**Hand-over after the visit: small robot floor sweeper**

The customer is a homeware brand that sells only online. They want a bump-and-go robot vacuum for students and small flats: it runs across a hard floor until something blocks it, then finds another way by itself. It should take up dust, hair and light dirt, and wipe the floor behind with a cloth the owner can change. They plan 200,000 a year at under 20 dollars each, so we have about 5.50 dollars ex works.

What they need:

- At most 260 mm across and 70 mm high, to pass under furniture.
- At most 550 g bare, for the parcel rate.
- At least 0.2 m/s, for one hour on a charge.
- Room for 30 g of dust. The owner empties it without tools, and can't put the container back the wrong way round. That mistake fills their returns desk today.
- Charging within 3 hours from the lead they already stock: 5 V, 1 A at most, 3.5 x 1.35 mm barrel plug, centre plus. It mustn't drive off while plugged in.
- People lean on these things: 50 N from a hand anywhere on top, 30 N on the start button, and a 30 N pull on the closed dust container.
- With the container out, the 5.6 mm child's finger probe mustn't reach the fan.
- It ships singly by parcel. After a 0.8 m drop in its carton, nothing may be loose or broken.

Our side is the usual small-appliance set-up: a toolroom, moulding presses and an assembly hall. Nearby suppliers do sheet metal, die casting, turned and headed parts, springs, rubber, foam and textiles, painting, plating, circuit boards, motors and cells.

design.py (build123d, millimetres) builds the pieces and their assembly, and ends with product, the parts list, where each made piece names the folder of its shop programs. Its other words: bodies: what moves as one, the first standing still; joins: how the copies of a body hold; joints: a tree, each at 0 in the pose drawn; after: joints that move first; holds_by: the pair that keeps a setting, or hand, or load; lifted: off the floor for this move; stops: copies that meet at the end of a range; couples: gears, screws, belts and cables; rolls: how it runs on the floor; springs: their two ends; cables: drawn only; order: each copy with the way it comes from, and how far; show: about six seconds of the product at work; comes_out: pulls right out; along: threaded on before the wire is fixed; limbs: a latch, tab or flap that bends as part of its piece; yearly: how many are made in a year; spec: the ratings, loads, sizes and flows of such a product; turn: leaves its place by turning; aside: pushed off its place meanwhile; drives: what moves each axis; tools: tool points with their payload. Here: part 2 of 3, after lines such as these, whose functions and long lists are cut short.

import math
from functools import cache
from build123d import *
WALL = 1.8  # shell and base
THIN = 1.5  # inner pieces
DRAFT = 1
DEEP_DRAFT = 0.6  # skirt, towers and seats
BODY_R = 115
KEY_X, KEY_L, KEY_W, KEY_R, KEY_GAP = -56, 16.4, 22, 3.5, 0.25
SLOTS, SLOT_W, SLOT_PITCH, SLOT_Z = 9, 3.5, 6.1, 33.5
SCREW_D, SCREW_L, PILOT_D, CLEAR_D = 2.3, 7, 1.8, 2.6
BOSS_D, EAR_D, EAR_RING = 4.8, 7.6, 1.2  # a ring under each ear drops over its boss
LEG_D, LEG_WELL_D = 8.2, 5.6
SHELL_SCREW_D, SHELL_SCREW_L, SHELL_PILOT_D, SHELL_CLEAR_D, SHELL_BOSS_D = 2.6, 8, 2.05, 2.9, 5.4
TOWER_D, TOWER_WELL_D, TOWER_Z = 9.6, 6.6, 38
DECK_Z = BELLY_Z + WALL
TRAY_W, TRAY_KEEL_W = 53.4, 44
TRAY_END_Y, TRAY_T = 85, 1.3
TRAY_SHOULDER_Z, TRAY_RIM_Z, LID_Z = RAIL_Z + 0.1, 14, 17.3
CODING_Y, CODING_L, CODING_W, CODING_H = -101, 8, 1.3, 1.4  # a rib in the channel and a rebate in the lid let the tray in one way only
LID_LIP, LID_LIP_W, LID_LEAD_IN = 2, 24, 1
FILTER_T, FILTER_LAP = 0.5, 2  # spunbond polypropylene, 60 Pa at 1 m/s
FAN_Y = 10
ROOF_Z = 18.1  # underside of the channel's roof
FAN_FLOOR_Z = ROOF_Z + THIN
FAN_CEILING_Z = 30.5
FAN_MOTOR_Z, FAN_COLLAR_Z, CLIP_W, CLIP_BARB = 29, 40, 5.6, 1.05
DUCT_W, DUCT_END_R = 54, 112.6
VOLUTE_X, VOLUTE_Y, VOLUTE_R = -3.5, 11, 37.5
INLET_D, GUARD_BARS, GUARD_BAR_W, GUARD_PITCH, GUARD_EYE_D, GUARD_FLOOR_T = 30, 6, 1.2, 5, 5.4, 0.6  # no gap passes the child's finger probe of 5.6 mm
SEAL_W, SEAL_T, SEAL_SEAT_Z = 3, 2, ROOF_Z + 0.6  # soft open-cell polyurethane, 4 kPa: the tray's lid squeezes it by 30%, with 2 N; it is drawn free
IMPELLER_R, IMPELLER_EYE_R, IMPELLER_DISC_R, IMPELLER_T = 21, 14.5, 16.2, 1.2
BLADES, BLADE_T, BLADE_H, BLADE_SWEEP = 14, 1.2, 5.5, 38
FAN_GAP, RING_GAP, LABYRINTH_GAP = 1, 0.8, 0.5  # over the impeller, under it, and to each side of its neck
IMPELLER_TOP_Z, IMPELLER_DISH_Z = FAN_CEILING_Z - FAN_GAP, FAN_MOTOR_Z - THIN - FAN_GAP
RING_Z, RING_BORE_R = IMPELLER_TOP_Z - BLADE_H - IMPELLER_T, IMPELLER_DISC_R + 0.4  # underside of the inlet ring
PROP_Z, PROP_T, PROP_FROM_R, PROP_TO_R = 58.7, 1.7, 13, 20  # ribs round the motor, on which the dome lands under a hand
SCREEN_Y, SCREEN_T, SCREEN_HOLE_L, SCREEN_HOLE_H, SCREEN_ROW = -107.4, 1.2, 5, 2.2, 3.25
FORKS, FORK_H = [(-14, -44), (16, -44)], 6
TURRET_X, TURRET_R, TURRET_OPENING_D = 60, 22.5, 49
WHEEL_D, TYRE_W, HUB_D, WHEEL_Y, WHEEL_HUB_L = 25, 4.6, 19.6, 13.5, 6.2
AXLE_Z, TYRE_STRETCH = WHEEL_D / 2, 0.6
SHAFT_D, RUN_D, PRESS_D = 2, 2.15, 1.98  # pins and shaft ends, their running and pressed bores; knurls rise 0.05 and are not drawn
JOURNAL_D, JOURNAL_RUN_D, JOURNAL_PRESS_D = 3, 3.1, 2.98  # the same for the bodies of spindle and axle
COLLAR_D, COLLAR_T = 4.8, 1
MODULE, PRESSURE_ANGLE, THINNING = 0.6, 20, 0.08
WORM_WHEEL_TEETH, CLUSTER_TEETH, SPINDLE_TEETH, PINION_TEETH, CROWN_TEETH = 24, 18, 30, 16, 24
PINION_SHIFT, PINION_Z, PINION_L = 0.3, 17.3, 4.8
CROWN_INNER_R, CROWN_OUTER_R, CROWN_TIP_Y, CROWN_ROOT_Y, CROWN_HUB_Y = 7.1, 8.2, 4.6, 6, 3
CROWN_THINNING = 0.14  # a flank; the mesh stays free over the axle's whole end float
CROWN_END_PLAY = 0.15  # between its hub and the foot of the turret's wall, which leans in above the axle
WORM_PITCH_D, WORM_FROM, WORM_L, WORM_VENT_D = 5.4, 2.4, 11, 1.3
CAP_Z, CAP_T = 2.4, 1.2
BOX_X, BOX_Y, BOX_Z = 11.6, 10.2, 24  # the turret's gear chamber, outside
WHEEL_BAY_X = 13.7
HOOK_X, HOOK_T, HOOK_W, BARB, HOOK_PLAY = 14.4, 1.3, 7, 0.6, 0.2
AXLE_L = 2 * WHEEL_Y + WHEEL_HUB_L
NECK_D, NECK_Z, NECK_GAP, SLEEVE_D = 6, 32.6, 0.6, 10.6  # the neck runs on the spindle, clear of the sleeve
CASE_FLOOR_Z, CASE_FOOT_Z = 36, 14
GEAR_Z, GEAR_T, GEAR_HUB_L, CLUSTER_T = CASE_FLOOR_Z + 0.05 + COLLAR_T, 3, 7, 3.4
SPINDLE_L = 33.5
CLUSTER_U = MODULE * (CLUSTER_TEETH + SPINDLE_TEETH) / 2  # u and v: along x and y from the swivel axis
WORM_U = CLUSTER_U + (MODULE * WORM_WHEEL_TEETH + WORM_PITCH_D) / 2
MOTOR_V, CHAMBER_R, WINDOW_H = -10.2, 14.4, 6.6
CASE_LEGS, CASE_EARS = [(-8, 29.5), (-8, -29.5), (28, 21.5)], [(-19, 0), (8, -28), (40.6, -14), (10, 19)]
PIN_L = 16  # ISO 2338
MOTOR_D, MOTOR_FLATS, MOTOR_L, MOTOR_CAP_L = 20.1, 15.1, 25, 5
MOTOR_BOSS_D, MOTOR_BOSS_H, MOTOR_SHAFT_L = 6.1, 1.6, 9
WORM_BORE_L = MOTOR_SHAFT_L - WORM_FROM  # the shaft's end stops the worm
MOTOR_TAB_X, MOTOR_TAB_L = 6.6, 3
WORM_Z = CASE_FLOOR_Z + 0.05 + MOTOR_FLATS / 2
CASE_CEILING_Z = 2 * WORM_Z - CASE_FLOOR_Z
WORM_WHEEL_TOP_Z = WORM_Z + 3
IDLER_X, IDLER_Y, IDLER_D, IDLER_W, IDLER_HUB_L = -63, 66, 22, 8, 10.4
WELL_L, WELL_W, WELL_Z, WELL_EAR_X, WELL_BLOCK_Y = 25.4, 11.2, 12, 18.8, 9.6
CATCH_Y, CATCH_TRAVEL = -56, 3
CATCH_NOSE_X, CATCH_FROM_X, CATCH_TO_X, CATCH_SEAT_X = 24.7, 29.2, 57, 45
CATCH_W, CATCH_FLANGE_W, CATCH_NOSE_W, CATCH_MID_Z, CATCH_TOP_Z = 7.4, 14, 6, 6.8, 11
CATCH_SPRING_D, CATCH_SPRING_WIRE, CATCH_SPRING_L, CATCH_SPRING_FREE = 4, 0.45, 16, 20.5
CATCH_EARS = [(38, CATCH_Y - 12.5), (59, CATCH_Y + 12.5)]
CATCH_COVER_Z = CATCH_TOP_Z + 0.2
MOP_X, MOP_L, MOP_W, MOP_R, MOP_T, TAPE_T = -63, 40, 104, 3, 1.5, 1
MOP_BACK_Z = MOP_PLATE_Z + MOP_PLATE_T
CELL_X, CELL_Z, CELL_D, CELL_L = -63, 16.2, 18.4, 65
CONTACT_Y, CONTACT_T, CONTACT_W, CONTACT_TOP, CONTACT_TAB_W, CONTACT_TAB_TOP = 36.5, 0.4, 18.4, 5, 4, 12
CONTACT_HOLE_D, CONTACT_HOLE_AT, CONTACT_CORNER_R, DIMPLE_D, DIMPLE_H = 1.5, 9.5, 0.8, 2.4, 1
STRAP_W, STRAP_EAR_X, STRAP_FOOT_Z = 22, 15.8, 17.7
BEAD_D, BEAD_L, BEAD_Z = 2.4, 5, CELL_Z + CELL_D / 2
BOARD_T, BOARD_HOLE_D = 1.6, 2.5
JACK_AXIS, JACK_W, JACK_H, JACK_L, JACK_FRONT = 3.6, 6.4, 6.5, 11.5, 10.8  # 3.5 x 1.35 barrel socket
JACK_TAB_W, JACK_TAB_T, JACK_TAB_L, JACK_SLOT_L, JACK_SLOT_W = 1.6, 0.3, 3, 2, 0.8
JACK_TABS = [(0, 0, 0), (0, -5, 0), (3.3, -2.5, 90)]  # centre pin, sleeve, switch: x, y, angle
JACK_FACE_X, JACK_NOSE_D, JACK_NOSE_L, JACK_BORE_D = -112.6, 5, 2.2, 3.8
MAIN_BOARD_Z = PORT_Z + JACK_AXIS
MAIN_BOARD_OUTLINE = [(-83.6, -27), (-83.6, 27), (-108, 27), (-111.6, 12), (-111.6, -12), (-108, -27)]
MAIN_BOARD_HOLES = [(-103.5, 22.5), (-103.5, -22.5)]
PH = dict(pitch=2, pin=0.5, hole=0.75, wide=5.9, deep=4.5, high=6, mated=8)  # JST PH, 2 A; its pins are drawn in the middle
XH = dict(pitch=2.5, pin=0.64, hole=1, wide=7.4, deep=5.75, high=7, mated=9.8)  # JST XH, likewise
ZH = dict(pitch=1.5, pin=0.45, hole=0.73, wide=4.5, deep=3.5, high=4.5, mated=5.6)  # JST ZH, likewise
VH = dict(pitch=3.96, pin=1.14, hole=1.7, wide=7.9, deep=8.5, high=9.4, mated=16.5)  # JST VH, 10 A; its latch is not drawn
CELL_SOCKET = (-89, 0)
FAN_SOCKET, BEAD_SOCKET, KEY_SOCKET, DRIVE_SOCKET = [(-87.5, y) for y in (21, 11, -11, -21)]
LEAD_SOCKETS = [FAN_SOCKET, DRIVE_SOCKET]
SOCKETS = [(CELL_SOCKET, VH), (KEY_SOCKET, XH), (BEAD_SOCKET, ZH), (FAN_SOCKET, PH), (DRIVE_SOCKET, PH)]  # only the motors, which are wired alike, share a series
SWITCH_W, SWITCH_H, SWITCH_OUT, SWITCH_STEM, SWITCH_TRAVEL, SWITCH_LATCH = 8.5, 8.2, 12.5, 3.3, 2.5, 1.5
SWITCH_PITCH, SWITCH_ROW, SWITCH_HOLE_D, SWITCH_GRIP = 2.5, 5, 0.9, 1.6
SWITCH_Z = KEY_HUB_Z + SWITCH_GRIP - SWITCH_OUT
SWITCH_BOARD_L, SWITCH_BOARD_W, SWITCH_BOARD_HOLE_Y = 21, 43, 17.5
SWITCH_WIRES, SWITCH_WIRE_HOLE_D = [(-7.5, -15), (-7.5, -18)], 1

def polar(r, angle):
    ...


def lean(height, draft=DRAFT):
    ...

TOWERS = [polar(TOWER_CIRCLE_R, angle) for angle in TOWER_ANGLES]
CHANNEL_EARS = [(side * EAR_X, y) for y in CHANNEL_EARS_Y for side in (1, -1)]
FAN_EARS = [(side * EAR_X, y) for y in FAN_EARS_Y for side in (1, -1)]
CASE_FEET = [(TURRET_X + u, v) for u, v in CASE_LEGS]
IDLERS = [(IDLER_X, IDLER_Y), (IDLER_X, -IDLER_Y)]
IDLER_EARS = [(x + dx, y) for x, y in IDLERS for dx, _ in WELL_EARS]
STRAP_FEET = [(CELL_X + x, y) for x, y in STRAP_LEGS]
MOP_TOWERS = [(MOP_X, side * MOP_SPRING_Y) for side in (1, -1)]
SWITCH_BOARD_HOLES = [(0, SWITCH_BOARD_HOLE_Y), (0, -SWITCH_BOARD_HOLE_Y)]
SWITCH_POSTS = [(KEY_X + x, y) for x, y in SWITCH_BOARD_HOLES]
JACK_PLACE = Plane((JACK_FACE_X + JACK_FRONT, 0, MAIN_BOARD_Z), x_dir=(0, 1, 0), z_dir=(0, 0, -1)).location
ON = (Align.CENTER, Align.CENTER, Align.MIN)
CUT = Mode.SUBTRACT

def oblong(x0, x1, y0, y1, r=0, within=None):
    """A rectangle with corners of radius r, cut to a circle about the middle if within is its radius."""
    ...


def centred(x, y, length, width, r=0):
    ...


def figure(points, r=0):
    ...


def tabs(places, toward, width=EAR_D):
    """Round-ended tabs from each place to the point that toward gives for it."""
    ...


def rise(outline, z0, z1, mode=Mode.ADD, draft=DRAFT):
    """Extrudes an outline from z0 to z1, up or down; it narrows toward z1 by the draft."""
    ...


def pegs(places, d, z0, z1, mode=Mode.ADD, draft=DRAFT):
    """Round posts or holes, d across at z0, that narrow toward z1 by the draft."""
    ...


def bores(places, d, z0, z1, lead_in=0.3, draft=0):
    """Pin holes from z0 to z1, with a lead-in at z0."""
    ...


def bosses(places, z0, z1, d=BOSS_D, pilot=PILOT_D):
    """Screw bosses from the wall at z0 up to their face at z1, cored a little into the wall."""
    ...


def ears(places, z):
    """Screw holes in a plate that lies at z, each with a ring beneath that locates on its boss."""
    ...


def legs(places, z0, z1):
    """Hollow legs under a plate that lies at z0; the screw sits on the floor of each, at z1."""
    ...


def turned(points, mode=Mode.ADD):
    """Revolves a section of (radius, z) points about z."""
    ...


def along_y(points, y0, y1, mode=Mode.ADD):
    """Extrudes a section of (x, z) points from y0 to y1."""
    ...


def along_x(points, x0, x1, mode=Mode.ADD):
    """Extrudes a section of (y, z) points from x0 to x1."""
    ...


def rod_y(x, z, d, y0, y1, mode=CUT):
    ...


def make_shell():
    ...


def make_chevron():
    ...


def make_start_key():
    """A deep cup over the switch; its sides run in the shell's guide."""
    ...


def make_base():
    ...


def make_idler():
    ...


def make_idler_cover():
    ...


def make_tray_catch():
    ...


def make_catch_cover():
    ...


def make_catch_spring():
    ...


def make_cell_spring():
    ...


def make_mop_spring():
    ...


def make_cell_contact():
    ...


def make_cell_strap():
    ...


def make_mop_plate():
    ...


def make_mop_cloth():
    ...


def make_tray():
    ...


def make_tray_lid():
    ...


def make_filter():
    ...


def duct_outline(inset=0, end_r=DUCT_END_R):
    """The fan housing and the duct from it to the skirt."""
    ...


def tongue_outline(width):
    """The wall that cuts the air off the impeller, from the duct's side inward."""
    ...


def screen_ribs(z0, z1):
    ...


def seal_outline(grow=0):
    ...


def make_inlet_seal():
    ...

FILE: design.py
def make_tray_channel():
    inner, end = TRAY_W / 2 + 0.25, TRAY_END_Y + LID_LIP + 0.6
    with BuildPart() as channel:
        with BuildSketch() as roof:
            add(oblong(-inner - THIN, inner + THIN, -BODY_R - 10, end + THIN, 5.5, DUCT_END_R))
            add(duct_outline())
            add(tabs(CHANNEL_EARS + FAN_EARS, lambda x, y: (0, y)))
        rise(roof.sketch, ROOF_Z, FAN_FLOOR_Z, draft=0)
        with BuildSketch() as walls:
            add(oblong(-inner - THIN, inner + THIN, -BODY_R - 10, end + THIN, 5.5, DUCT_END_R))
            add(oblong(-inner, inner, -BODY_R - 10, end, 4), mode=CUT)
        rise(walls.sketch, ROOF_Z, DECK_Z + 0.05, draft=DEEP_DRAFT)
        rise(centred(inner, CATCH_Y, 8, CATCH_NOSE_W + 0.7), DECK_Z, CATCH_TOP_Z + 0.3, CUT)
        foot = LID_Z - CODING_H + 0.4
        along_x([(CODING_Y, ROOF_Z), (CODING_Y + 1.5, foot), (CODING_Y + CODING_L - 0.2, foot), (CODING_Y + CODING_L, ROOF_Z)], -inner - 0.5, CODING_W - inner - 0.1)
        with BuildSketch() as lip:  # lap joint inside the fan cover
            add(duct_outline(THIN + 0.15, DUCT_END_R - 7))
            add(duct_outline(THIN + 1.25, BODY_R), mode=CUT)
            add(tongue_outline(4), mode=CUT)
        rise(lip.sketch, FAN_FLOOR_Z, FAN_FLOOR_Z + 1.2, draft=0)
        screen_ribs(FAN_FLOOR_Z, FAN_FLOOR_Z + 1.2)
        with BuildSketch() as labyrinth:  # two lips, between which the impeller's neck runs
            with Locations((0, FAN_Y)):
                for r, mode in (2 * IMPELLER_T + LABYRINTH_GAP, Mode.ADD), (IMPELLER_T + LABYRINTH_GAP, CUT), (-LABYRINTH_GAP, Mode.ADD):
                    Circle(RING_BORE_R + r, mode=mode)
                Circle(INLET_D / 2, mode=CUT)
        rise(labyrinth.sketch, FAN_FLOOR_Z, RING_Z - RING_GAP, draft=0)
        pegs([(0, FAN_Y)], INLET_D + 2 * lean(THIN, 18), ROOF_Z, FAN_FLOOR_Z, CUT, 18)
        with BuildSketch() as guard:  # keeps fingers off the impeller while the tray is out
            with Locations((0, FAN_Y)):
                with GridLocations(GUARD_PITCH, 0, GUARD_BARS, 1):
                    Rectangle(GUARD_BAR_W, 2 * INLET_D)
                Rectangle(2 * INLET_D, GUARD_BAR_W)
                Circle(GUARD_EYE_D / 2 + GUARD_BAR_W)
                Circle(GUARD_EYE_D / 2, mode=CUT)
                Circle(INLET_D / 2 + 0.8, mode=Mode.INTERSECT)
        rise(guard.sketch, ROOF_Z, FAN_FLOOR_Z, draft=0)
        pegs([(0, FAN_Y)], GUARD_EYE_D + 0.2, ROOF_Z, ROOF_Z + GUARD_FLOOR_T, draft=0)  # closes the eye, 0.7 beneath the impeller's hub
        with Locations((0, FAN_Y)):
            rise(seal_outline(0.3), ROOF_Z, SEAL_SEAT_Z, CUT, 0)
        ears(CHANNEL_EARS, ROOF_Z)
        pegs(FAN_EARS, BOSS_D + 0.2, ROOF_Z, FAN_FLOOR_Z - SCREW_L - 0.8)
        bores(FAN_EARS, PILOT_D, FAN_FLOOR_Z, FAN_FLOOR_Z - SCREW_L + 0.5)
    return channel.part


def can_outline(grow=0):
    with BuildSketch() as outline:
        Circle(MOTOR_D / 2 + grow)
        Rectangle(2 * MOTOR_D, MOTOR_FLATS + 2 * grow, mode=Mode.INTERSECT)
    return outline.sketch


def clip_slots():
    """The room under the barbs of the two clips, open through the floor of the motor's well."""
    with BuildPart() as slots:
        for side in 1, -1:
            rise(centred(side * (MOTOR_FLATS / 2 - 0.55), FAN_Y, 2, CLIP_W + 0.8), FAN_MOTOR_Z - THIN, FAN_MOTOR_Z + MOTOR_L + 0.2, draft=DEEP_DRAFT)
    return slots.part


def dome_props():
    """Four ribs that lead a hand's load on the dome past the motor's terminals into the housing's wall."""
    top, root = FAN_CEILING_Z + THIN, MOTOR_D / 2 + 1
    with BuildPart() as ribs:
        turned([(root, top), (VOLUTE_R + 5, top), (VOLUTE_R + 5, top + 1), (PROP_TO_R, PROP_Z), (PROP_FROM_R, PROP_Z), (root + 0.6, FAN_COLLAR_Z - 1), (root, FAN_COLLAR_Z - 1)])
        with BuildPart(mode=Mode.INTERSECT):
            with PolarLocations(0, 2, 45, 180):
                rise(centred(0, 0, 3 * VOLUTE_R, PROP_T), top, PROP_Z + 1, draft=DEEP_DRAFT)
        with Locations((0, -FAN_Y)):
            rise(duct_outline(0.5), top, PROP_Z + 1, Mode.INTERSECT)
    return ribs.part.moved(Location((0, FAN_Y, 0)))


def make_fan_cover():
    top, flat, ledge = FAN_CEILING_Z + THIN, MOTOR_FLATS / 2, FAN_MOTOR_Z + MOTOR_L + 0.2
    clip = [(flat + 0.1, FAN_COLLAR_Z - 1), (flat + 1.85, FAN_COLLAR_Z - 1), (flat + 1.6, ledge + 1.3), (flat + 0.2, ledge + 1.3), (flat - CLIP_BARB, ledge + 0.4), (flat - CLIP_BARB, ledge), (flat + 0.1, ledge)]
    with BuildPart() as cover:
        rise(duct_outline(), FAN_FLOOR_Z, top)
        rise(tabs(FAN_EARS, lambda x, y: (0, y)), FAN_FLOOR_Z, FAN_FLOOR_Z + THIN, draft=0)
        rise(duct_outline(THIN, BODY_R + 2), FAN_FLOOR_Z, FAN_CEILING_Z, CUT)
        rise(tongue_outline(THIN), FAN_CEILING_Z, FAN_FLOOR_Z + 0.1)
        screen_ribs(FAN_CEILING_Z, FAN_CEILING_Z - 1.2)
        pegs(FAN_EARS, CLEAR_D, FAN_FLOOR_Z, FAN_FLOOR_Z + THIN, CUT, 0)
        with Locations(Location((0, FAN_Y, 0), (0, 0, 90))):  # collar for the motor
            rise(can_outline(THIN + 0.5), FAN_CEILING_Z, FAN_MOTOR_Z - THIN)
            rise(can_outline(THIN + 0.5), top, FAN_COLLAR_Z)
            rise(can_outline(lean(FAN_COLLAR_Z - FAN_MOTOR_Z, DEEP_DRAFT) + 0.06), FAN_COLLAR_Z, FAN_MOTOR_Z, CUT, DEEP_DRAFT)
            rise(can_outline(0.5), FAN_COLLAR_Z, FAN_COLLAR_Z - 0.6, CUT, 45)
        for side in 1, -1:  # clips over the motor's end cap
            with BuildPart():
                along_y([(side * x, z) for x, z in clip], FAN_Y - CLIP_W / 2, FAN_Y + CLIP_W / 2)
                rise(centred(0, FAN_Y, 2 * MOTOR_D, CLIP_W), FAN_COLLAR_Z - 1, ledge + 2, Mode.INTERSECT, DEEP_DRAFT)
        add(dome_props())
        add(clip_slots(), mode=CUT)
        pegs([(0, FAN_Y)], MOTOR_BOSS_D + 0.1, FAN_MOTOR_Z, FAN_MOTOR_Z - THIN, CUT, 0)
        with Locations(*FORKS):  # for the drive motor's lead
            for side in 1, -1:
                rise(oblong(-1.5, 1.5, side * 1.4, side * 2.8), top, top + FORK_H)
    return cover.part


def make_outlet_screen():
    width, high = DUCT_W - 2 * THIN - 0.7, FAN_CEILING_Z - FAN_FLOOR_Z - 0.15
    with BuildPart() as screen:
        with BuildSketch():
            Rectangle(width, high)
            with GridLocations(SLOT_PITCH, SCREEN_ROW, SLOTS - 1, 3):
                RectangleRounded(SCREEN_HOLE_L, SCREEN_HOLE_H, 0.8, mode=CUT)
        extrude(amount=SCREEN_T)
    return screen.part


def make_impeller():
    low, high, dish, bore = RING_Z, IMPELLER_TOP_Z, IMPELLER_DISH_Z, RING_BORE_R
    foot, seat = FAN_FLOOR_Z + RING_GAP, FAN_MOTOR_Z - MOTOR_SHAFT_L  # of the neck; the shaft's end stops the hub
    start, end = IMPELLER_EYE_R + BLADE_T / 2, IMPELLER_R - BLADE_T / 2 - 0.2
    with BuildLine() as camber:  # curved backward, at 24 degrees to the rim; the impeller turns anticlockwise seen from above
        ThreePointArc(polar(start, 0), polar(math.sqrt(start * end), -BLADE_SWEEP / 2), polar(end, -BLADE_SWEEP))
    line = camber.line.edge()
    with BuildSketch() as inner:
        SlotArc(line.trim(0, 0.24), BLADE_T)
    with BuildSketch() as outer:
        SlotArc(line.trim(0.3, 1), BLADE_T)
    with BuildPart() as impeller:
        turned([(0, seat - 0.6), (2, seat - 0.6), (2.5, dish - IMPELLER_T), (12.8, dish - IMPELLER_T), (14.3, high - IMPELLER_T), (IMPELLER_DISC_R, high - IMPELLER_T), (IMPELLER_DISC_R - 0.1, high), (13.7, high), (12.2, dish), (0, dish)])
        turned([(bore + 0.05, foot), (bore + IMPELLER_T - 0.05, foot), (bore + IMPELLER_T, low), (IMPELLER_R, low), (IMPELLER_R - 0.1, low + IMPELLER_T), (bore - 0.1, low + IMPELLER_T)])  # inlet ring and neck
        with PolarLocations(0, BLADES):
            rise(inner.sketch, high, low, draft=DEEP_DRAFT)
            rise(outer.sketch, low, high)
        bores([(0, 0)], PRESS_D, dish, seat)
    return impeller.part


# Drive


def involute(angle):
    return math.tan(angle) - angle


def tooth_half_angle(teeth, r, shift=0):
    """Half the angle that a tooth takes up at radius r."""
    pressure, pitch_r = math.radians(PRESSURE_ANGLE), MODULE * teeth / 2
    thick = MODULE * (math.pi / 2 + 2 * shift * math.tan(pressure)) - THINNING
    return thick / (2 * pitch_r) + involute(pressure) - involute(math.acos(min(pitch_r * math.cos(pressure) / r, 1)))


def gear_outline(teeth, shift=0, addendum=1):
    """Involute teeth, the first along +x."""
    pitch_r = MODULE * teeth / 2
    root, tip = pitch_r + MODULE * (shift - 1.25), pitch_r + MODULE * (shift + addendum)
    start = max(root + 0.15, pitch_r * math.cos(math.radians(PRESSURE_ANGLE)))
    flank = [(r, math.degrees(tooth_half_angle(teeth, r, shift))) for r in (start, (start + tip) / 2, tip)]
    foot, step = flank[0][1] + math.degrees(0.05 / root), 360 / teeth
    with BuildSketch() as outline:
        with BuildLine():
            for k in range(teeth):
                up, down = ([polar(r, k * step + side * angle) for r, angle in flank] for side in (-1, 1))
                ThreePointArc(*up)
                Line(up[-1], down[-1])
                ThreePointArc(*down[::-1])
                Polyline(down[0], polar(root, k * step + foot), polar(root, (k + 1) * step - foot), polar(start, (k + 1) * step - flank[0][1]))
        make_face()
    return outline.sketch


def make_worm():
    lead, tip, root = math.pi * MODULE, WORM_PITCH_D / 2 + MODULE, WORM_PITCH_D / 2 - 1.25 * MODULE
    first = -MOTOR_V - WORM_FROM - 5 * lead  # a groove faces the cluster gear's middle
    half_gap = lambda r: lead / 4 + THINNING + lean(r - WORM_PITCH_D / 2, PRESSURE_ANGLE)
    with BuildPart() as worm:
        turned([(0, 0), (tip - 0.6, 0), (tip, 0.6), (tip, WORM_L - 0.6), (tip - 0.6, WORM_L), (0, WORM_L)])
        with BuildSketch(Plane.XZ, mode=Mode.PRIVATE) as gap:
            Polygon(*[(r, side * half_gap(r)) for r, side in ((root, -1), (tip + 0.2, -1), (tip + 0.2, 1), (root, 1))], align=None)
        turn = Solid.sweep(gap.sketch.face(), Edge.make_helix(lead, lead, WORM_PITCH_D / 2), is_frenet=True)
        for k in range(math.ceil((WORM_L - first) / lead) + 1):
            add(turn.moved(Location((0, 0, first + k * lead))), mode=CUT)
        bores([(0, 0)], PRESS_D, 0, WORM_BORE_L, 0.2)
        pegs([(0, 0)], WORM_VENT_D, WORM_BORE_L, WORM_L, CUT)
    return worm.part


def make_cluster_gear():
    step, high, middle = CLUSTER_T, WORM_WHEEL_TOP_Z - GEAR_Z, [(0, 0)]
    with BuildPart() as gear:
        rise(gear_outline(CLUSTER_TEETH).rotate(Axis.Z, 180 / CLUSTER_TEETH), 0, step, draft=0)
        rise(gear_outline(WORM_WHEEL_TEETH), step, high, draft=0)
        pegs(middle, 8.8, high, step + THIN, CUT)  # cored between rim and hub, which also holds grease
        pegs(middle, 6.9, step + THIN, THIN, CUT)
        pegs(middle, 4.6, THIN, high, draft=DEEP_DRAFT)
        bores(middle, RUN_D, 0, high)
    return gear.part


def make_spindle_gear():
    with BuildPart() as gear:
        extrude(gear_outline(SPINDLE_TEETH), GEAR_T)
        pegs([(0, 0)], MODULE * SPINDLE_TEETH - 4.8, GEAR_T, THIN, CUT)
        pegs([(0, 0)], JOURNAL_D + 3.2, THIN, GEAR_HUB_L)
        bores([(0, 0)], JOURNAL_PRESS_D, 0, GEAR_HUB_L)
    return gear.part


def make_pinion():
    with BuildPart() as pinion:
        extrude(gear_outline(PINION_TEETH, PINION_SHIFT, 0.9), PINION_L)
        bores([(0, 0)], PRESS_D, PINION_L, 0, 0.2)
    return pinion.part


def make_crown_gear():
    """Along z from the spindle's axis; each tooth has the rack section that suits the pinion at its radius."""
    base_r = MODULE * PINION_TEETH / 2 * math.cos(math.radians(PRESSURE_ANGLE))
    hub, hub_end = JOURNAL_D / 2 + 1.4, BOX_Y - WALL - CROWN_END_PLAY
    sections = []
    for r in CROWN_INNER_R, (2 * CROWN_INNER_R + CROWN_OUTER_R) / 3, CROWN_OUTER_R:
        rolling = r * PINION_TEETH / CROWN_TEETH
        half = lambda z: rolling * (math.pi / PINION_TEETH - tooth_half_angle(PINION_TEETH, rolling, PINION_SHIFT)) - CROWN_THINNING + (z - rolling) * math.tan(math.acos(base_r / rolling))
        with BuildSketch(Plane.YZ.offset(r)) as section:
            Polygon(*[(side * half(z), z) for z, side in ((CROWN_TIP_Y, -1), (CROWN_TIP_Y, 1), (CROWN_ROOT_Y, 1), (CROWN_ROOT_Y, -1))], align=None)
        sections.append(section.sketch)
    with BuildPart() as crown:
        tooth = loft(sections, ruled=True, mode=Mode.PRIVATE)
        turned([(0, CROWN_HUB_Y), (hub - 0.05, CROWN_HUB_Y), (hub, CROWN_ROOT_Y), (CROWN_OUTER_R + 0.05, CROWN_ROOT_Y), (CROWN_OUTER_R + 0.05, CROWN_ROOT_Y + THIN), (hub, CROWN_ROOT_Y + THIN), (hub - 0.05, hub_end), (0, hub_end)])
        with PolarLocations(0, CROWN_TEETH, 180 / CROWN_TEETH):
            add(tooth)
        bores([(0, 0)], JOURNAL_PRESS_D, CROWN_HUB_Y, hub_end)
    return crown.part


def stepped(*steps):
    """The section of a shaft that starts at z = 0, from steps of (diameter, z at which it ends); both ends are chamfered."""
    starts = [0, *(z for _, z in steps)]
    side = [(d / 2, z) for (d, end), start in zip(steps, starts) for z in (start, end)]
    (first, _), (last, length) = side[0], side[-1]
    return [(0, 0), (first - 0.2, 0), (first, 0.2), *side[1:-1], (last, length - 0.2), (last - 0.2, length), (0, length)]


def shaft(section):
    with BuildPart() as wire:
        turned(section)
    return wire.part


def spindle_section():
    """The pinion stops on the shoulder, the gear on the collar."""
    gear = GEAR_Z - PINION_Z
    return stepped((SHAFT_D, PINION_L), (JOURNAL_D, gear - COLLAR_T), (COLLAR_D, gear), (JOURNAL_D, SPINDLE_L))


def axle_section():
    """The wheels stop on the shoulders. The crown gear passes clear over a wheel's knurl, and stops on the collar."""
    crown = AXLE_L / 2 + CROWN_HUB_Y
    return stepped((SHAFT_D, WHEEL_HUB_L), (JOURNAL_D, crown - COLLAR_T), (COLLAR_D, crown), (JOURNAL_D, AXLE_L - WHEEL_HUB_L), (SHAFT_D, AXLE_L))


def make_spindle():
    return shaft(spindle_section())


def make_axle():
    return shaft(axle_section())


def make_drive_wheel():
    r, half = HUB_D / 2, TYRE_W / 2
    side = [(r + 0.6, 0.6), (r, 0.7), (r, half), (r - 1.4, half), (r - 1.5, 0.8), (2.6, 0.8), (2.5, WHEEL_HUB_L / 2), (PRESS_D / 2 + 0.2, WHEEL_HUB_L / 2), (PRESS_D / 2, WHEEL_HUB_L / 2 - 0.2)]
    with BuildPart() as wheel:
        turned(side + [(x, -z) for x, z in reversed(side)])
    return wheel.part


def make_tyre():
    bore, half = (HUB_D - TYRE_STRETCH) / 2, TYRE_W / 2  # the bore is drawn before it is stretched over the wheel and its ridge
    with BuildPart() as tyre:
        with BuildSketch(Plane.XZ) as section:
            side = [(WHEEL_D / 2, half), (bore, half), (bore, 0.8), (bore + 0.7, 0.7)]
            Polygon(*side, *[(x, -z) for x, z in reversed(side)], align=None)
            fillet(section.vertices().group_by(Axis.X)[-1], 1.4)
        revolve(axis=Axis.Z)
    return tyre.part


def cut_wheel_bays(z0, z1):
    for side in 1, -1:
        rise(oblong(-WHEEL_BAY_X, WHEEL_BAY_X, side * (BOX_Y + 0.02), side * 2 * TURRET_R), z0, z1, CUT, DEEP_DRAFT if abs(z1 - z0) > 3 else 0)


def turret_chamber(wall):
    return centred(0, 0, 2 * (BOX_X - wall), 2 * (BOX_Y - wall), 2.5 - wall)


def make_turret():
    deck, middle = AXLE_Z + THIN, [(0, 0)]
    with BuildPart() as turret:
        pegs(middle, 2 * TURRET_R, AXLE_Z, deck, draft=0)
        pegs(middle, 2 * TURRET_R, AXLE_Z, CAP_Z)
        pegs(middle, 2 * (TURRET_R - THIN + 0.1), CAP_Z, AXLE_Z, CUT)
        cut_wheel_bays(CAP_Z, AXLE_Z)
        cut_wheel_bays(AXLE_Z, deck)
        rise(turret_chamber(0), deck, BOX_Z)
        rise(turret_chamber(WALL), AXLE_Z, BOX_Z - THIN, CUT)
        pegs(middle, NECK_D, BOX_Z, NECK_Z)
        chamfer(turret.edges().group_by(Axis.Z)[-1], 0.4)
        bores(middle, JOURNAL_RUN_D, NECK_Z, BOX_Z - THIN, 0.2)
        rod_y(0, AXLE_Z, JOURNAL_RUN_D, -BOX_Y - 1, BOX_Y + 1)
        for side in 1, -1:  # windows for the cap's hooks
            rise(oblong(side * (HOOK_X - BARB - 0.3), side * (HOOK_X + HOOK_T), -HOOK_W / 2 - 0.1, HOOK_W / 2 + 0.1), AXLE_Z, deck, CUT, 0)
    return turret.part


def make_turret_cap():
    floor, ledge, face = CAP_Z + CAP_T, AXLE_Z + THIN + HOOK_PLAY, HOOK_X + HOOK_T
    hook = [(HOOK_X - 0.2, floor), (face - 0.2, floor), (face - 0.05, ledge), (face + BARB, ledge), (face + BARB, ledge + 0.5), (face - 0.4, ledge + 2.4), (HOOK_X, ledge + 2.4)]
    with BuildPart() as cap:
        pegs([(0, 0)], 2 * (TURRET_R - THIN - 0.1), floor, CAP_Z, draft=5)
        cut_wheel_bays(CAP_Z, floor)
        rise(turret_chamber(0), floor, AXLE_Z, draft=DEEP_DRAFT)
        rise(turret_chamber(WALL), AXLE_Z, floor, CUT, DEEP_DRAFT)
        rod_y(0, AXLE_Z, JOURNAL_RUN_D, -BOX_Y - 1, BOX_Y + 1)
        for side in 1, -1:
            with BuildPart():
                along_y([(side * x, z) for x, z in hook], -HOOK_W / 2, HOOK_W / 2)
                rise(centred(0, 0, 4 * TURRET_R, HOOK_W), floor, ledge + 3, Mode.INTERSECT, DEEP_DRAFT)
            rise(oblong(side * (face - 0.2), side * (face + 2), -HOOK_W / 2 - 0.5, HOOK_W / 2 + 0.5), CAP_Z, floor, CUT, 0)  # window under the barb
    return cap.part


def case_outline(wall):
    """The gear chamber and the motor's bay, inside (0) or with a wall."""
    r, left, right, rear = CHAMBER_R - THIN + wall, WORM_U - MOTOR_D / 2 - 0.1 - wall, WORM_U + MOTOR_D / 2 + 0.1 + wall, MOTOR_V - MOTOR_L - 0.1 - wall
    with BuildSketch() as outline:
        Polygon((-r, -r), (left, -r), (left, rear), (right, rear), (right, r), (-r, r), align=None)
        fillet([v for v in outline.vertices() if v.X < 0 or v.Y > 0], 6 + wall)
        if wall:
            fillet(outline.vertices().group_by(Axis.Y)[0], wall)
    return outline.sketch


def terminal_window():
    return centred(WORM_U, MOTOR_V - MOTOR_L - 1, 2 * MOTOR_TAB_X + 3, 4)


def motor_seat(floor):
    """The wall that takes the motor's boss, and the window for its terminals, in one half of the case."""
    rise(oblong(WORM_U - MOTOR_D / 2 + 2, WORM_U + MOTOR_D / 2 + 0.8, MOTOR_V + 0.02, MOTOR_V + 1.25), floor, WORM_Z, draft=DEEP_DRAFT)
    rod_y(WORM_U, WORM_Z, MOTOR_BOSS_D + 0.1, MOTOR_V - 1, MOTOR_V + 2)
    rise(terminal_window(), WORM_Z, WORM_Z + math.copysign(WINDOW_H / 2, floor - WORM_Z), CUT)


def make_gear_case():
    under, middle, pin = CASE_FLOOR_Z - THIN, [(0, 0)], [(CLUSTER_U, 0)]
    with BuildPart() as case:
        with BuildSketch() as plate:
            Polygon(CASE_EARS[0], CASE_LEGS[1], (WORM_U + 7, MOTOR_V - MOTOR_L + 3), CASE_EARS[2], CASE_LEGS[2], CASE_LEGS[0], align=None)
            offset(amount=LEG_D / 2 + 0.5)
            add(case_outline(THIN + 0.4))
        rise(plate.sketch, under, CASE_FLOOR_Z, draft=0)
        rise(case_outline(THIN + 0.1), CASE_FLOOR_Z, WORM_Z, draft=DEEP_DRAFT)
        rise(case_outline(0), WORM_Z, CASE_FLOOR_Z, CUT, DEEP_DRAFT)
        motor_seat(CASE_FLOOR_Z)
        bosses(CASE_EARS, CASE_FLOOR_Z, WORM_Z)
        legs(CASE_LEGS, under, CASE_FOOT_Z)
        pegs(middle, SLEEVE_D, under, BOX_Z + 0.05)  # its end rests on the turret, and keeps dust off the neck
        bores(middle, NECK_D + 2 * NECK_GAP, BOX_Z + 0.05, NECK_Z + NECK_GAP, draft=DRAFT)
        bores(middle, JOURNAL_RUN_D, CASE_FLOOR_Z, NECK_Z + NECK_GAP, 0.2)
        pegs(pin, BOSS_D, under, under - 2.6, draft=0)
        pegs(pin, BOSS_D, CASE_FLOOR_Z, GEAR_Z - 0.05, draft=0)  # the cluster gear stands on it
        bores(pin, SHAFT_D + 0.05, GEAR_Z - 0.05, CASE_FLOOR_Z - 3)
    return case.part


def make_gear_case_lid():
    middle, pin = [(0, 0)], [(CLUSTER_U, 0)]
    with BuildPart() as lid:
        rise(case_outline(THIN), WORM_Z, CASE_CEILING_Z + THIN, draft=DEEP_DRAFT)
        rise(tabs(CASE_EARS, lambda u, v: (WORM_U, v) if v < 0 else (u, 0) if v else (0, 0)), WORM_Z, WORM_Z + THIN, draft=0)
        rise(case_outline(0), WORM_Z, CASE_CEILING_Z, CUT, DEEP_DRAFT)
        motor_seat(CASE_CEILING_Z)
        ears(CASE_EARS, WORM_Z)
        face = WORM_WHEEL_TOP_Z + 0.3
        pegs(pin, BOSS_D + 0.4, CASE_CEILING_Z, face)
        pegs(middle, JOURNAL_D + 3.2, CASE_CEILING_Z, face)
        bores(middle, JOURNAL_RUN_D, face, PINION_Z + SPINDLE_L + 0.3)
        bores(pin, SHAFT_D + 0.05, face, CASE_FLOOR_Z - 3 + PIN_L + 0.3)
    return lid.part


# Boards


def jack_tabs():
    """Where the charging socket's terminals pass through the main board: x, y and the slot's angle."""
    return [(*tuple((JACK_PLACE * Location((x, y, 0))).position)[:2], angle + 90) for x, y, angle in JACK_TABS]


def socket_pins(place, kind):
    return [(place[0], place[1] + side * kind["pitch"] / 2) for side in (1, -1)]


def make_main_board():
    with BuildPart() as board:
        with BuildSketch():
            Polygon(*MAIN_BOARD_OUTLINE, align=None)
            with Locations(*MAIN_BOARD_HOLES):
                Circle(BOARD_HOLE_D / 2, mode=CUT)
            for place, kind in SOCKETS:
                with Locations(*socket_pins(place, kind)):
                    Circle(kind["hole"] / 2, mode=CUT)
            for x, y, angle in jack_tabs():
                with Locations((x, y)):
                    SlotOverall(JACK_SLOT_L, JACK_SLOT_W, rotation=angle, mode=CUT)
        extrude(amount=BOARD_T)
    return board.part


def make_switch_board():
    with BuildPart() as board:
        with BuildSketch():
            Rectangle(SWITCH_BOARD_L, SWITCH_BOARD_W)
            with Locations(*SWITCH_BOARD_HOLES):
                Circle(BOARD_HOLE_D / 2, mode=CUT)
            with GridLocations(SWITCH_PITCH, SWITCH_ROW, 3, 2):
                Circle(SWITCH_HOLE_D / 2, mode=CUT)
            with Locations(*SWITCH_WIRES):
                Circle(SWITCH_WIRE_HOLE_D / 2, mode=CUT)
        extrude(amount=BOARD_T)
    return board.part


# Bought parts


def make_motor_can():
    with BuildPart() as motor:
        extrude(can_outline(), MOTOR_CAP_L - MOTOR_L)
        fillet(motor.faces().sort_by(Axis.Z)[-1].edges(), 0.9)
        rise(can_outline(-0.5), MOTOR_CAP_L - MOTOR_L, -MOTOR_L, draft=0)  # end cap
        Cylinder(MOTOR_BOSS_D / 2, MOTOR_BOSS_H, align=ON)
        Cylinder(SHAFT_D / 2 + 0.02, 2 * MOTOR_BOSS_H + 2, mode=CUT)
        pegs([(0, 0)], MOTOR_BOSS_D, -MOTOR_L, -MOTOR_L - MOTOR_TAB_L / 2, draft=0)  # rear bearing
        with Locations((MOTOR_TAB_X, 0, -MOTOR_L - MOTOR_TAB_L), (-MOTOR_TAB_X, 0, -MOTOR_L - MOTOR_TAB_L)):
            Box(0.4, 2, MOTOR_TAB_L, align=ON)  # terminals
    return motor.part


def make_motor_shaft():
    with BuildPart() as rotor:
        pegs([(0, 0)], SHAFT_D, -MOTOR_BOSS_H - 0.9, MOTOR_SHAFT_L, draft=0)
        chamfer(rotor.edges().group_by(Axis.Z)[-1], 0.2)
    return rotor.part


def make_capacitor():
    """A ceramic disc whose leads are spread to the motor's terminals."""
    x = MOTOR_TAB_X - 0.45
    with BuildPart() as capacitor:
        with Locations((0, 6.5, 0)):
            Cylinder(2.5, 1.8)
        fillet(capacitor.edges().filter_by(GeomType.CIRCLE), 0.7)
        with BuildSketch(Plane.XY.offset(-0.25)):
            for side in 1, -1:
                Polygon(*[(side * a, b) for a, b in ((x - 0.25, -1), (x + 0.25, -1), (x + 0.25, 2.8), (1.5, 6), (1.2, 5.6), (x - 0.25, 2.5))][::side], align=None)
        extrude(amount=0.5)
    return capacitor.part


def make_cell():
    with BuildPart() as cell:
        Cylinder(CELL_D / 2, CELL_L - 1.2, align=ON)
        chamfer(cell.edges().filter_by(GeomType.CIRCLE), 0.4)
        Cylinder(3.3, CELL_L, align=ON)
    return cell.part


def make_thermistor():
    with BuildPart() as bead:
        Cylinder(BEAD_D / 2, BEAD_L, align=ON)
        fillet(bead.edges().group_by(Axis.Z)[0], 0.8)
    return bead.part


def make_jack_body():
    back = JACK_L - JACK_FRONT
    with BuildPart() as body:
        rise(oblong(-JACK_W / 2, JACK_W / 2, -JACK_FRONT, 2.5 - JACK_FRONT), 0, JACK_H, draft=0)
        rise(oblong(-JACK_W / 2, JACK_W / 2, 1 - JACK_FRONT, back), 0, JACK_AXIS, draft=0)
        rod_y(0, JACK_AXIS, 1.8 * (JACK_H - JACK_AXIS), 1 - JACK_FRONT, back, Mode.ADD)
        rod_y(0, JACK_AXIS, JACK_NOSE_D, -JACK_FRONT - JACK_NOSE_L, -JACK_FRONT, Mode.ADD)
        rod_y(0, JACK_AXIS, JACK_BORE_D, -JACK_FRONT - JACK_NOSE_L, 7 - JACK_FRONT)
        with Locations(JACK_TABS[2][:2]):
            Box(2 * JACK_TAB_T, JACK_TAB_W, 2 * JACK_TAB_L, mode=CUT)
    return body.part

def make_jack_metal():
    with BuildPart() as metal:
        rod_y(0, JACK_AXIS, 1.3, -JACK_FRONT - 1, 7 - JACK_FRONT, Mode.ADD)
        for x, y, angle in JACK_TABS:
            with Locations(Location((x, y, -JACK_TAB_L), (0, 0, angle))):
                Box(JACK_TAB_W, JACK_TAB_T, JACK_TAB_L * (2 if angle else 1), align=ON)
    return metal.part


def make_switch_body():
    with BuildPart() as body:
        Box(SWITCH_W, SWITCH_W, SWITCH_H, align=ON)
        chamfer(body.faces().sort_by(Axis.Z)[-1].edges(), 0.3)
        rise(centred(0, 0, SWITCH_STEM + 0.2, SWITCH_STEM + 0.2), SWITCH_H, SWITCH_H - 1, CUT, 0)
        rise(centred(0, 0, SWITCH_STEM + 1.2, SWITCH_STEM + 1.2), SWITCH_H - 0.7, SWITCH_H - 1.8 - SWITCH_TRAVEL, CUT, 0)  # room for the stem's foot
        with Locations((0, 0, -1.25)), GridLocations(SWITCH_PITCH, SWITCH_ROW, 3, 2):
            Box(0.6, 0.3, 4.5)
    return body.part


def make_switch_stem():
    with BuildPart() as stem:
        with Locations((0, 0, SWITCH_H - 1.75)):
            Box(SWITCH_STEM + 1, SWITCH_STEM + 1, 1, align=ON)
            Box(SWITCH_STEM, SWITCH_STEM, SWITCH_OUT - SWITCH_H + 1.75, align=ON)
        chamfer(stem.faces().sort_by(Axis.Z)[-1].edges(), 0.3)
    return stem.part


def plug_outline(kind):
    """The plug's section, with the key that lets it in one way only."""
    deep, wide = kind["deep"] / 2 - 0.6, kind["wide"] / 2 - 0.6
    return figure([(-deep, -wide), (deep, -wide), (deep, -0.8), (deep + 0.6, -0.8), (deep + 0.6, 0.8), (deep, 0.8), (deep, wide), (-deep, wide)])


def board_socket(kind):
    with BuildPart() as socket:
        Box(kind["deep"], kind["wide"], kind["high"], align=ON)
        rise(plug_outline(kind), kind["high"], THIN, CUT, 0)
        with Locations(*[(x, y, -3.4) for x, y in socket_pins((0, 0), kind)]):
            Box(kind["pin"], kind["pin"], kind["high"] + 2.4, align=ON)
    return socket.part


def lead_plug(kind):
    with BuildPart() as plug:
        rise(plug_outline(kind), THIN, kind["high"], draft=0)
        rise(centred(0, 0, kind["deep"], kind["wide"]), kind["high"], kind["mated"], draft=0)
        with Locations(*[(x, y, THIN) for x, y in socket_pins((0, 0), kind)]):
            Box(kind["pin"] - 0.02, kind["pin"] - 0.02, kind["high"] - 2, align=ON, mode=CUT)  # contacts that grip the pins
    return plug.part


def make_lead_socket():
    return board_socket(PH)


def make_lead_plug():
    return lead_plug(PH)


def make_key_socket():
    return board_socket(XH)


def make_key_plug():
    return lead_plug(XH)


def make_thermistor_socket():
    return board_socket(ZH)


def make_thermistor_plug():
    return lead_plug(ZH)


def make_cell_socket():
    return board_socket(VH)


def make_cell_plug():
    return lead_plug(VH)


def make_pin():
    return shaft(stepped((SHAFT_D, PIN_L)))


def make_mop_tape():
    with BuildPart() as tape:
        extrude(centred(0, 0, MOP_L / 2, MOP_W, MOP_R), TAPE_T)
    return tape.part


def tapping_screw(d, length):
    head, high = 1.9 * d, 0.83 * d
    with BuildPart() as screw:
        turned([(0, -length), (0.1 * d, -length), (d / 2, 0.8 * d - length), (d / 2, 0), (head / 2, 0), (head / 2, 0.58 * high), (0.33 * head, high), (0, high)])
        with Locations((0, 0, high)):  # cross recess
            Box(d, 0.22 * d, d * 0.9, mode=CUT)
            Box(0.22 * d, d, d * 0.9, mode=CUT)
    return screw.part


def make_screw():
    return tapping_screw(SCREW_D, SCREW_L)


def make_shell_screw():
    return tapping_screw(SHELL_SCREW_D, SHELL_SCREW_L)


def facing(origin, z_dir, x_dir=(1, 0, 0)):
    return Plane(origin, x_dir=x_dir, z_dir=z_dir).location


UP, DOWN, LEFT, RIGHT, AHEAD, BACK = (0, 0, 1), (0, 0, -1), (0, 1, 0), (0, -1, 0), (1, 0, 0), (-1, 0, 0)
TURRET_PLACE = Location((TURRET_X, 0, 0))
FAN_MOTOR_PLACE = facing((0, FAN_Y, FAN_MOTOR_Z), DOWN, LEFT)
DRIVE_MOTOR_PLACE = facing((TURRET_X + WORM_U, MOTOR_V, WORM_Z), LEFT, BACK)
CAPACITOR_PLACE = Location((0, 0, -MOTOR_L - MOTOR_TAB_L + 0.4))
WHEEL_PLACES = [facing((TURRET_X, side * WHEEL_Y, AXLE_Z), LEFT) for side in (1, -1)]
BOARD_TOP_Z = MAIN_BOARD_Z + BOARD_T
CATCH_SPRING_Z = CATCH_MID_Z + CATCH_SPRING_D / 2

if __name__ == "__main__":
    screw, shell_screw, pin = make_screw(), make_shell_screw(), make_pin()
    can, rotor, capacitor = make_motor_can(), make_motor_shaft(), make_capacitor()
    wheel, tyre, idler, idler_cover = make_drive_wheel(), make_tyre(), make_idler(), make_idler_cover()
    contact, socket, plug, tape = make_cell_contact(), make_lead_socket(), make_lead_plug(), make_mop_tape()
    mop_spring = make_mop_spring()
    assembly = Compound(children=[
        Location() * make_base(),  # Base-1
        Location() * make_shell(),  # Shell-1
        Location() * make_chevron(),  # Chevron-1
        Location() * make_start_key(),  # Start key-1
        Location() * make_tray(),  # Tray-1
        Location() * make_tray_lid(),  # Tray lid-1
        Location((0, FAN_Y, LID_Z - TRAY_T + 0.1 - FILTER_T)) * make_filter(),  # Filter-1
        Location() * make_tray_channel(),  # Tray channel-1
        Location((0, FAN_Y, SEAL_SEAT_Z - SEAL_T)) * make_inlet_seal(),  # Inlet seal-1
        Location() * make_fan_cover(),  # Fan cover-1
        facing((0, SCREEN_Y + SCREEN_T / 2, (FAN_FLOOR_Z + FAN_CEILING_Z - 0.15) / 2), RIGHT) * make_outlet_screen(),  # Outlet screen-1
        Location((0, FAN_Y, 0)) * make_impeller(),  # Impeller-1
        FAN_MOTOR_PLACE * can,  # Motor can-1
        FAN_MOTOR_PLACE * rotor,  # Motor shaft-1
        FAN_MOTOR_PLACE * CAPACITOR_PLACE * capacitor,  # Capacitor-1
        DRIVE_MOTOR_PLACE * can,  # Motor can-2
        DRIVE_MOTOR_PLACE * rotor,  # Motor shaft-2
        DRIVE_MOTOR_PLACE * CAPACITOR_PLACE * capacitor,  # Capacitor-2
        DRIVE_MOTOR_PLACE * Location((0, 0, WORM_FROM)) * make_worm(),  # Worm-1
        TURRET_PLACE * make_gear_case(),  # Gear case-1
        TURRET_PLACE * make_gear_case_lid(),  # Gear case lid-1
        Location((TURRET_X + CLUSTER_U, 0, GEAR_Z)) * make_cluster_gear(),  # Cluster gear-1
        Location((TURRET_X, 0, GEAR_Z)) * make_spindle_gear(),  # Spindle gear-1
        Location((TURRET_X, 0, PINION_Z)) * make_spindle(),  # Spindle-1
        Location((TURRET_X, 0, PINION_Z)) * make_pinion(),  # Pinion-1
        TURRET_PLACE * make_turret(),  # Turret-1
        TURRET_PLACE * make_turret_cap(),  # Turret cap-1
        facing((TURRET_X, 0, AXLE_Z), LEFT) * make_crown_gear(),  # Crown gear-1
        facing((TURRET_X, -AXLE_L / 2, AXLE_Z), LEFT) * make_axle(),  # Axle-1
        *[place * wheel for place in WHEEL_PLACES],  # Drive wheel
        *[place * tyre for place in WHEEL_PLACES],  # Tyre
        *[facing((x, y, IDLER_D / 2), LEFT) * idler for x, y in IDLERS],  # Idler
        *[facing((x, y - PIN_L / 2, IDLER_D / 2), LEFT) * pin for x, y in IDLERS],  # Pin
        Location((TURRET_X + CLUSTER_U, 0, CASE_FLOOR_Z - 3)) * pin,  # Pin-3
        *[Location(place) * idler_cover for place in IDLERS],  # Idler cover
        Location((0, CATCH_Y, 0)) * make_tray_catch(),  # Tray catch-1
        Location((0, CATCH_Y, 0)) * make_catch_cover(),  # Catch cover-1
        facing((CATCH_SEAT_X, CATCH_Y, CATCH_SPRING_Z), AHEAD, LEFT) * make_catch_spring(),  # Catch spring-1
        facing((CELL_X, CONTACT_Y - DIMPLE_H - CELL_L, CELL_Z), LEFT) * make_cell(),  # Cell-1
        facing((CELL_X, CONTACT_Y + CONTACT_T, CELL_Z), RIGHT) * contact,  # Cell contact-1
        facing((CELL_X, -CONTACT_Y - CONTACT_T, CELL_Z), LEFT, BACK) * contact,  # Cell contact-2
        facing((CELL_X, -CONTACT_Y, CELL_Z), LEFT) * make_cell_spring(),  # Cell spring-1
        Location((CELL_X, 0, 0)) * make_cell_strap(),  # Cell strap-1
        Location((CELL_X, 0, BEAD_Z)) * make_thermistor(),  # Thermistor-1
        Location((0, 0, MAIN_BOARD_Z)) * make_main_board(),  # Main board-1
        JACK_PLACE * make_jack_body(),  # Jack body-1
        JACK_PLACE * make_jack_metal(),  # Jack metal-1
        Location((*CELL_SOCKET, BOARD_TOP_Z)) * make_cell_socket(),  # Cell socket-1
        Location((*CELL_SOCKET, BOARD_TOP_Z)) * make_cell_plug(),  # Cell plug-1
        *[Location((x, y, BOARD_TOP_Z)) * socket for x, y in LEAD_SOCKETS],  # Lead socket
        *[Location((x, y, BOARD_TOP_Z)) * plug for x, y in LEAD_SOCKETS],  # Lead plug
        Location((*KEY_SOCKET, BOARD_TOP_Z)) * make_key_socket(),  # Key socket-1
        Location((*KEY_SOCKET, BOARD_TOP_Z)) * make_key_plug(),  # Key plug-1
        Location((*BEAD_SOCKET, BOARD_TOP_Z)) * make_thermistor_socket(),  # Thermistor socket-1
        Location((*BEAD_SOCKET, BOARD_TOP_Z)) * make_thermistor_plug(),  # Thermistor plug-1
        Location((KEY_X, 0, SWITCH_Z - BOARD_T)) * make_switch_board(),  # Switch board-1
        Location((KEY_X, 0, SWITCH_Z)) * make_switch_body(),  # Switch body-1
        Location((KEY_X, 0, SWITCH_Z)) * make_switch_stem(),  # Switch stem-1
        Location((MOP_X, 0, 0)) * make_mop_cloth(),  # Mop cloth-1
        *[Location((MOP_X + side * MOP_L / 4, 0, MOP_T)) * tape for side in (1, -1)],  # Mop tape
        Location() * make_mop_plate(),  # Mop plate-1
        *[Location((x, y, MOP_BACK_Z)) * mop_spring for x, y in MOP_TOWERS],  # Mop spring
        *[Location((x, y, WELL_Z + THIN)) * screw for x, y in IDLER_EARS],  # Screw
        *[Location((x, y, CATCH_COVER_Z + THIN)) * screw for x, y in CATCH_EARS],  # Screw
        *[Location((x, y, FAN_FLOOR_Z)) * screw for x, y in CHANNEL_EARS],  # Screw
        *[Location((x, y, FAN_FLOOR_Z + THIN)) * screw for x, y in FAN_EARS],  # Screw
        *[Location((TURRET_X + u, v, WORM_Z + THIN)) * screw for u, v in CASE_EARS],  # Screw
        *[Location((x, y, CASE_FOOT_Z + THIN)) * screw for x, y in CASE_FEET],  # Screw
        *[Location((x, y, BOARD_TOP_Z)) * screw for x, y in MAIN_BOARD_HOLES],  # Screw
        *[Location((x, y, STRAP_FOOT_Z + THIN)) * screw for x, y in STRAP_FEET],  # Screw
        *[facing((x, y, SWITCH_Z - BOARD_T), DOWN) * screw for x, y in SWITCH_POSTS],  # Screw
        *[facing((x, y, TOWER_Z - WALL), DOWN) * shell_screw for x, y in TOWERS],  # Shell screw
    ])


def made(name, material, finish, **more):
    return name, {"folder": name.lower().replace(" ", "_"), "material": material, "finish": finish, **more}


def copies(name, first, last):
    return [f"{name}-{k}" for k in range(first, last + 1)]


def put(names, way, travel):
    return {"put": [names] if isinstance(names, str) else names, "from": way, "travel": travel}


def lead(d, colour, *points):
    return {"d": d, "finish": f"{colour} plastic", "through": [["frame", list(at), list(way)] for at, way in points]}


def plug_pin(place, kind, pole):
    return (*socket_pins(place, kind)[pole], BOARD_TOP_Z + kind["mated"]), UP


def terminal(place, side):
    return tuple((place * Location((side * MOTOR_TAB_X, 0, -MOTOR_L - MOTOR_TAB_L))).position)


BLACK, WHITE = "#101114 gloss plastic", "white plastic"
MOTOR = "small brushed DC motor 130 with knurled shaft, 3.7 V, 13000 rpm"
SWITCH = "PCB latching push switch 8.5 x 8.5, self-locking"
JACK = "DC barrel socket with round nose, 3.5 x 1.35, for boards, 12 V 1 A"
CROWN_RATIO, SPUR_RATIO = CROWN_TEETH / PINION_TEETH, SPINDLE_TEETH / CLUSTER_TEETH
SPINDLE_RATIO = WORM_WHEEL_TEETH * SPUR_RATIO
TAB_Z = CELL_Z + CONTACT_TAB_TOP
FAN_TOP_Z = FAN_CEILING_Z + THIN
SOCKET_COPIES = ["Cell socket-1", "Key socket-1", "Thermistor socket-1", *copies("Lead socket", 1, 2)]
PLUG_COPIES = [name.replace("socket", "plug") for name in SOCKET_COPIES]

product = {
    "name": "Bump-and-go robot floor sweeper",
    "yearly": 200000,
    "pieces": dict([
        made("Base", "ABS", WHITE),
        made("Shell", "ABS", BLACK),
        made("Chevron", "ABS", "#cfd0d4 paint"),
        made("Start key", "ABS", BLACK),
        made("Tray", "ABS", WHITE),
        made("Tray lid", "PP", WHITE),
        made("Filter", "fabric", "white fabric"),
        made("Tray channel", "ABS", "black plastic"),
        made("Inlet seal", "foam", "dark grey foam"),
        made("Fan cover", "ABS", "black plastic"),
        made("Outlet screen", "ABS", "light grey plastic"),
        made("Impeller", "PP", WHITE),
        made("Gear case", "PA6", "black plastic"),
        made("Gear case lid", "PA6", "black plastic"),
        made("Worm", "acetal (POM)", WHITE),
        made("Cluster gear", "PA6", WHITE),
        made("Spindle gear", "acetal (POM)", WHITE),
        made("Spindle", "cold-heading steel C10C", "nickel"),
        made("Pinion", "acetal (POM)", WHITE),
        made("Crown gear", "PA6", WHITE),
        made("Axle", "cold-heading steel C10C", "nickel"),
        made("Turret", "acetal (POM)", "black plastic"),
        made("Turret cap", "acetal (POM)", "black plastic"),
        made("Drive wheel", "ABS", "black plastic"),
        made("Tyre", "rubber NR", "grey rubber"),
        made("Idler", "ABS", WHITE),
        made("Idler cover", "ABS", WHITE),
        made("Tray catch", "ABS", WHITE),
        made("Catch cover", "ABS", "black plastic"),
        made("Catch spring", "stainless steel 304", "stainless steel"),
        made("Cell contact", "brass C260", "nickel"),
        made("Cell spring", "spring steel", "nickel"),
        made("Cell strap", "ABS", "black plastic"),
        made("Main board", "FR4", "green"),
        made("Switch board", "FR4", "green"),
        made("Mop cloth", "fabric", "white fabric"),
        made("Mop plate", "ABS", WHITE),
        made("Mop spring", "stainless steel 304", "stainless steel"),
        ("Motor can", {"bought": MOTOR, "material": "steel", "finish": "zinc steel", "grams": 16.6}),
        ("Motor shaft", {"bought": MOTOR, "material": "steel", "finish": "steel", "grams": 0.27}),
        ("Capacitor", {"bought": "ceramic disc capacitor 100 nF 50 V", "material": "ceramic", "finish": "orange plastic", "grams": 0.15}),
        ("Cell", {"bought": "lithium-ion cell 18650, 3.7 V 1200 mAh", "material": "steel", "finish": "blue plastic", "grams": 36}),
        ("Thermistor", {"bought": "NTC thermistor 10k, epoxy bead with leads", "material": "epoxy", "finish": "black plastic", "grams": 0.1}),
        ("Jack body", {"bought": JACK, "material": "pbt", "finish": "black plastic", "grams": 0.45}),
        ("Jack metal", {"bought": JACK, "material": "brass, nickel-plated", "finish": "nickel", "grams": 0.16}),
        ("Switch body", {"bought": SWITCH, "material": "pa66", "finish": "black plastic", "grams": 0.97}),
        ("Switch stem", {"bought": SWITCH, "material": "pom", "finish": "blue plastic", "grams": 0.13}),
        ("Cell socket", {"bought": "JST VH header B2P-VH, 2 pins, 10 A", "material": "pa66 and tinned brass", "finish": WHITE, "grams": 0.6}),
        ("Cell plug", {"bought": "JST VH plug VHR-2N with contacts, 10 A", "material": "pa66 and tinned brass", "finish": WHITE, "grams": 0.8}),
        ("Lead socket", {"bought": "JST PH header B2B-PH-K, 2 pins, 2 A", "material": "pa66 and tinned brass", "finish": WHITE, "grams": 0.15}),
        ("Lead plug", {"bought": "JST PH plug PHR-2 with contacts, 2 A", "material": "pa66 and tinned brass", "finish": WHITE, "grams": 0.15}),
        ("Key socket", {"bought": "JST XH header B2B-XH-A, 2 pins, 3 A", "material": "pa66 and tinned brass", "finish": WHITE, "grams": 0.25}),
        ("Key plug", {"bought": "JST XH plug XHP-2 with contacts, 3 A", "material": "pa66 and tinned brass", "finish": WHITE, "grams": 0.25}),
        ("Thermistor socket", {"bought": "JST ZH header B2B-ZR, 2 pins, 1 A", "material": "pa66 and tinned brass", "finish": WHITE, "grams": 0.07}),
        ("Thermistor plug", {"bought": "JST ZH plug ZHR-2 with contacts, 1 A", "material": "pa66 and tinned brass", "finish": WHITE, "grams": 0.06}),
        ("Mop tape", {"bought": "hook-and-loop fastener 20 x 104, low profile, hook half self-adhesive", "material": "nylon fabric", "finish": "white fabric", "grams": 0.9}),
        ("Pin", {"bought": f"ISO2338 {SHAFT_D}x{PIN_L}"}),
        ("Screw", {"bought": f"TAPPING {SCREW_D}x{SCREW_L}"}),
        ("Shell screw", {"bought": f"TAPPING {SHELL_SCREW_D}x{SHELL_SCREW_L}"}),
    ]),
    "bodies": {
        "frame": ["Base-1"],
        "turret": ["Turret-1", "Turret cap-1"],
        "axle": ["Axle-1", "Crown gear-1", *copies("Drive wheel", 1, 2), *copies("Tyre", 1, 2)],
        "spindle": ["Spindle-1", "Pinion-1", "Spindle gear-1"],
        "cluster": ["Cluster gear-1"],
        "worm": ["Motor shaft-2", "Worm-1"],
        "impeller": ["Motor shaft-1", "Impeller-1"],
        "left idler": ["Idler-1"],
        "right idler": ["Idler-2"],
        "key": ["Switch stem-1", "Start key-1"],
        "catch": ["Tray catch-1"],
        "tray": ["Tray-1", "Tray lid-1", "Filter-1"],
        "mop": ["Mop plate-1", *copies("Mop tape", 1, 2), "Mop cloth-1"],
    },
    "joins": [
        ["Chevron-1", "Shell-1", "glue"],
        ["Start key-1", "Switch stem-1", "press"],
        ["Tray lid-1", "Tray-1", "snap"],
        ["Filter-1", "Tray lid-1", "weld"],  # both are polypropylene; the lid comes off and is rinsed with it
        ["Inlet seal-1", "Tray channel-1", "glue"],
        ["Motor can-1", "Fan cover-1", "snap"],
        ["Impeller-1", "Motor shaft-1", "press"],
        ["Worm-1", "Motor shaft-2", "press"],
        ["Pinion-1", "Spindle-1", "press"],
        ["Spindle gear-1", "Spindle-1", "press"],
        ["Crown gear-1", "Axle-1", "press"],
        ["Turret cap-1", "Turret-1", "snap"],
        ["Cell spring-1", "Cell contact-2", "solder"],
        ["Thermistor-1", "Cell strap-1", "glue"],
        ["Jack metal-1", "Main board-1", "solder"],
        ["Switch body-1", "Switch board-1", "solder"],
        *[[socket, "Main board-1", "solder"] for socket in SOCKET_COPIES],
        # The plugs hold by their contacts and latches, and pull off by hand
        *[[plug, socket, "press"] for plug, socket in zip(PLUG_COPIES, SOCKET_COPIES)],
        *[join for k in (1, 2) for join in (
            [f"Drive wheel-{k}", "Axle-1", "press"],
            [f"Tyre-{k}", f"Drive wheel-{k}", "press"],
            [f"Capacitor-{k}", f"Motor can-{k}", "solder"],
            [f"Cell contact-{k}", "Base-1", "glue"],  # hot melt, in its slots
            [f"Mop tape-{k}", "Mop plate-1", "glue"],
            [f"Mop tape-{k}", "Mop cloth-1", "sew"],  # hook half and loop half are drawn as one; the cloth peels off between them
        )],
    ],
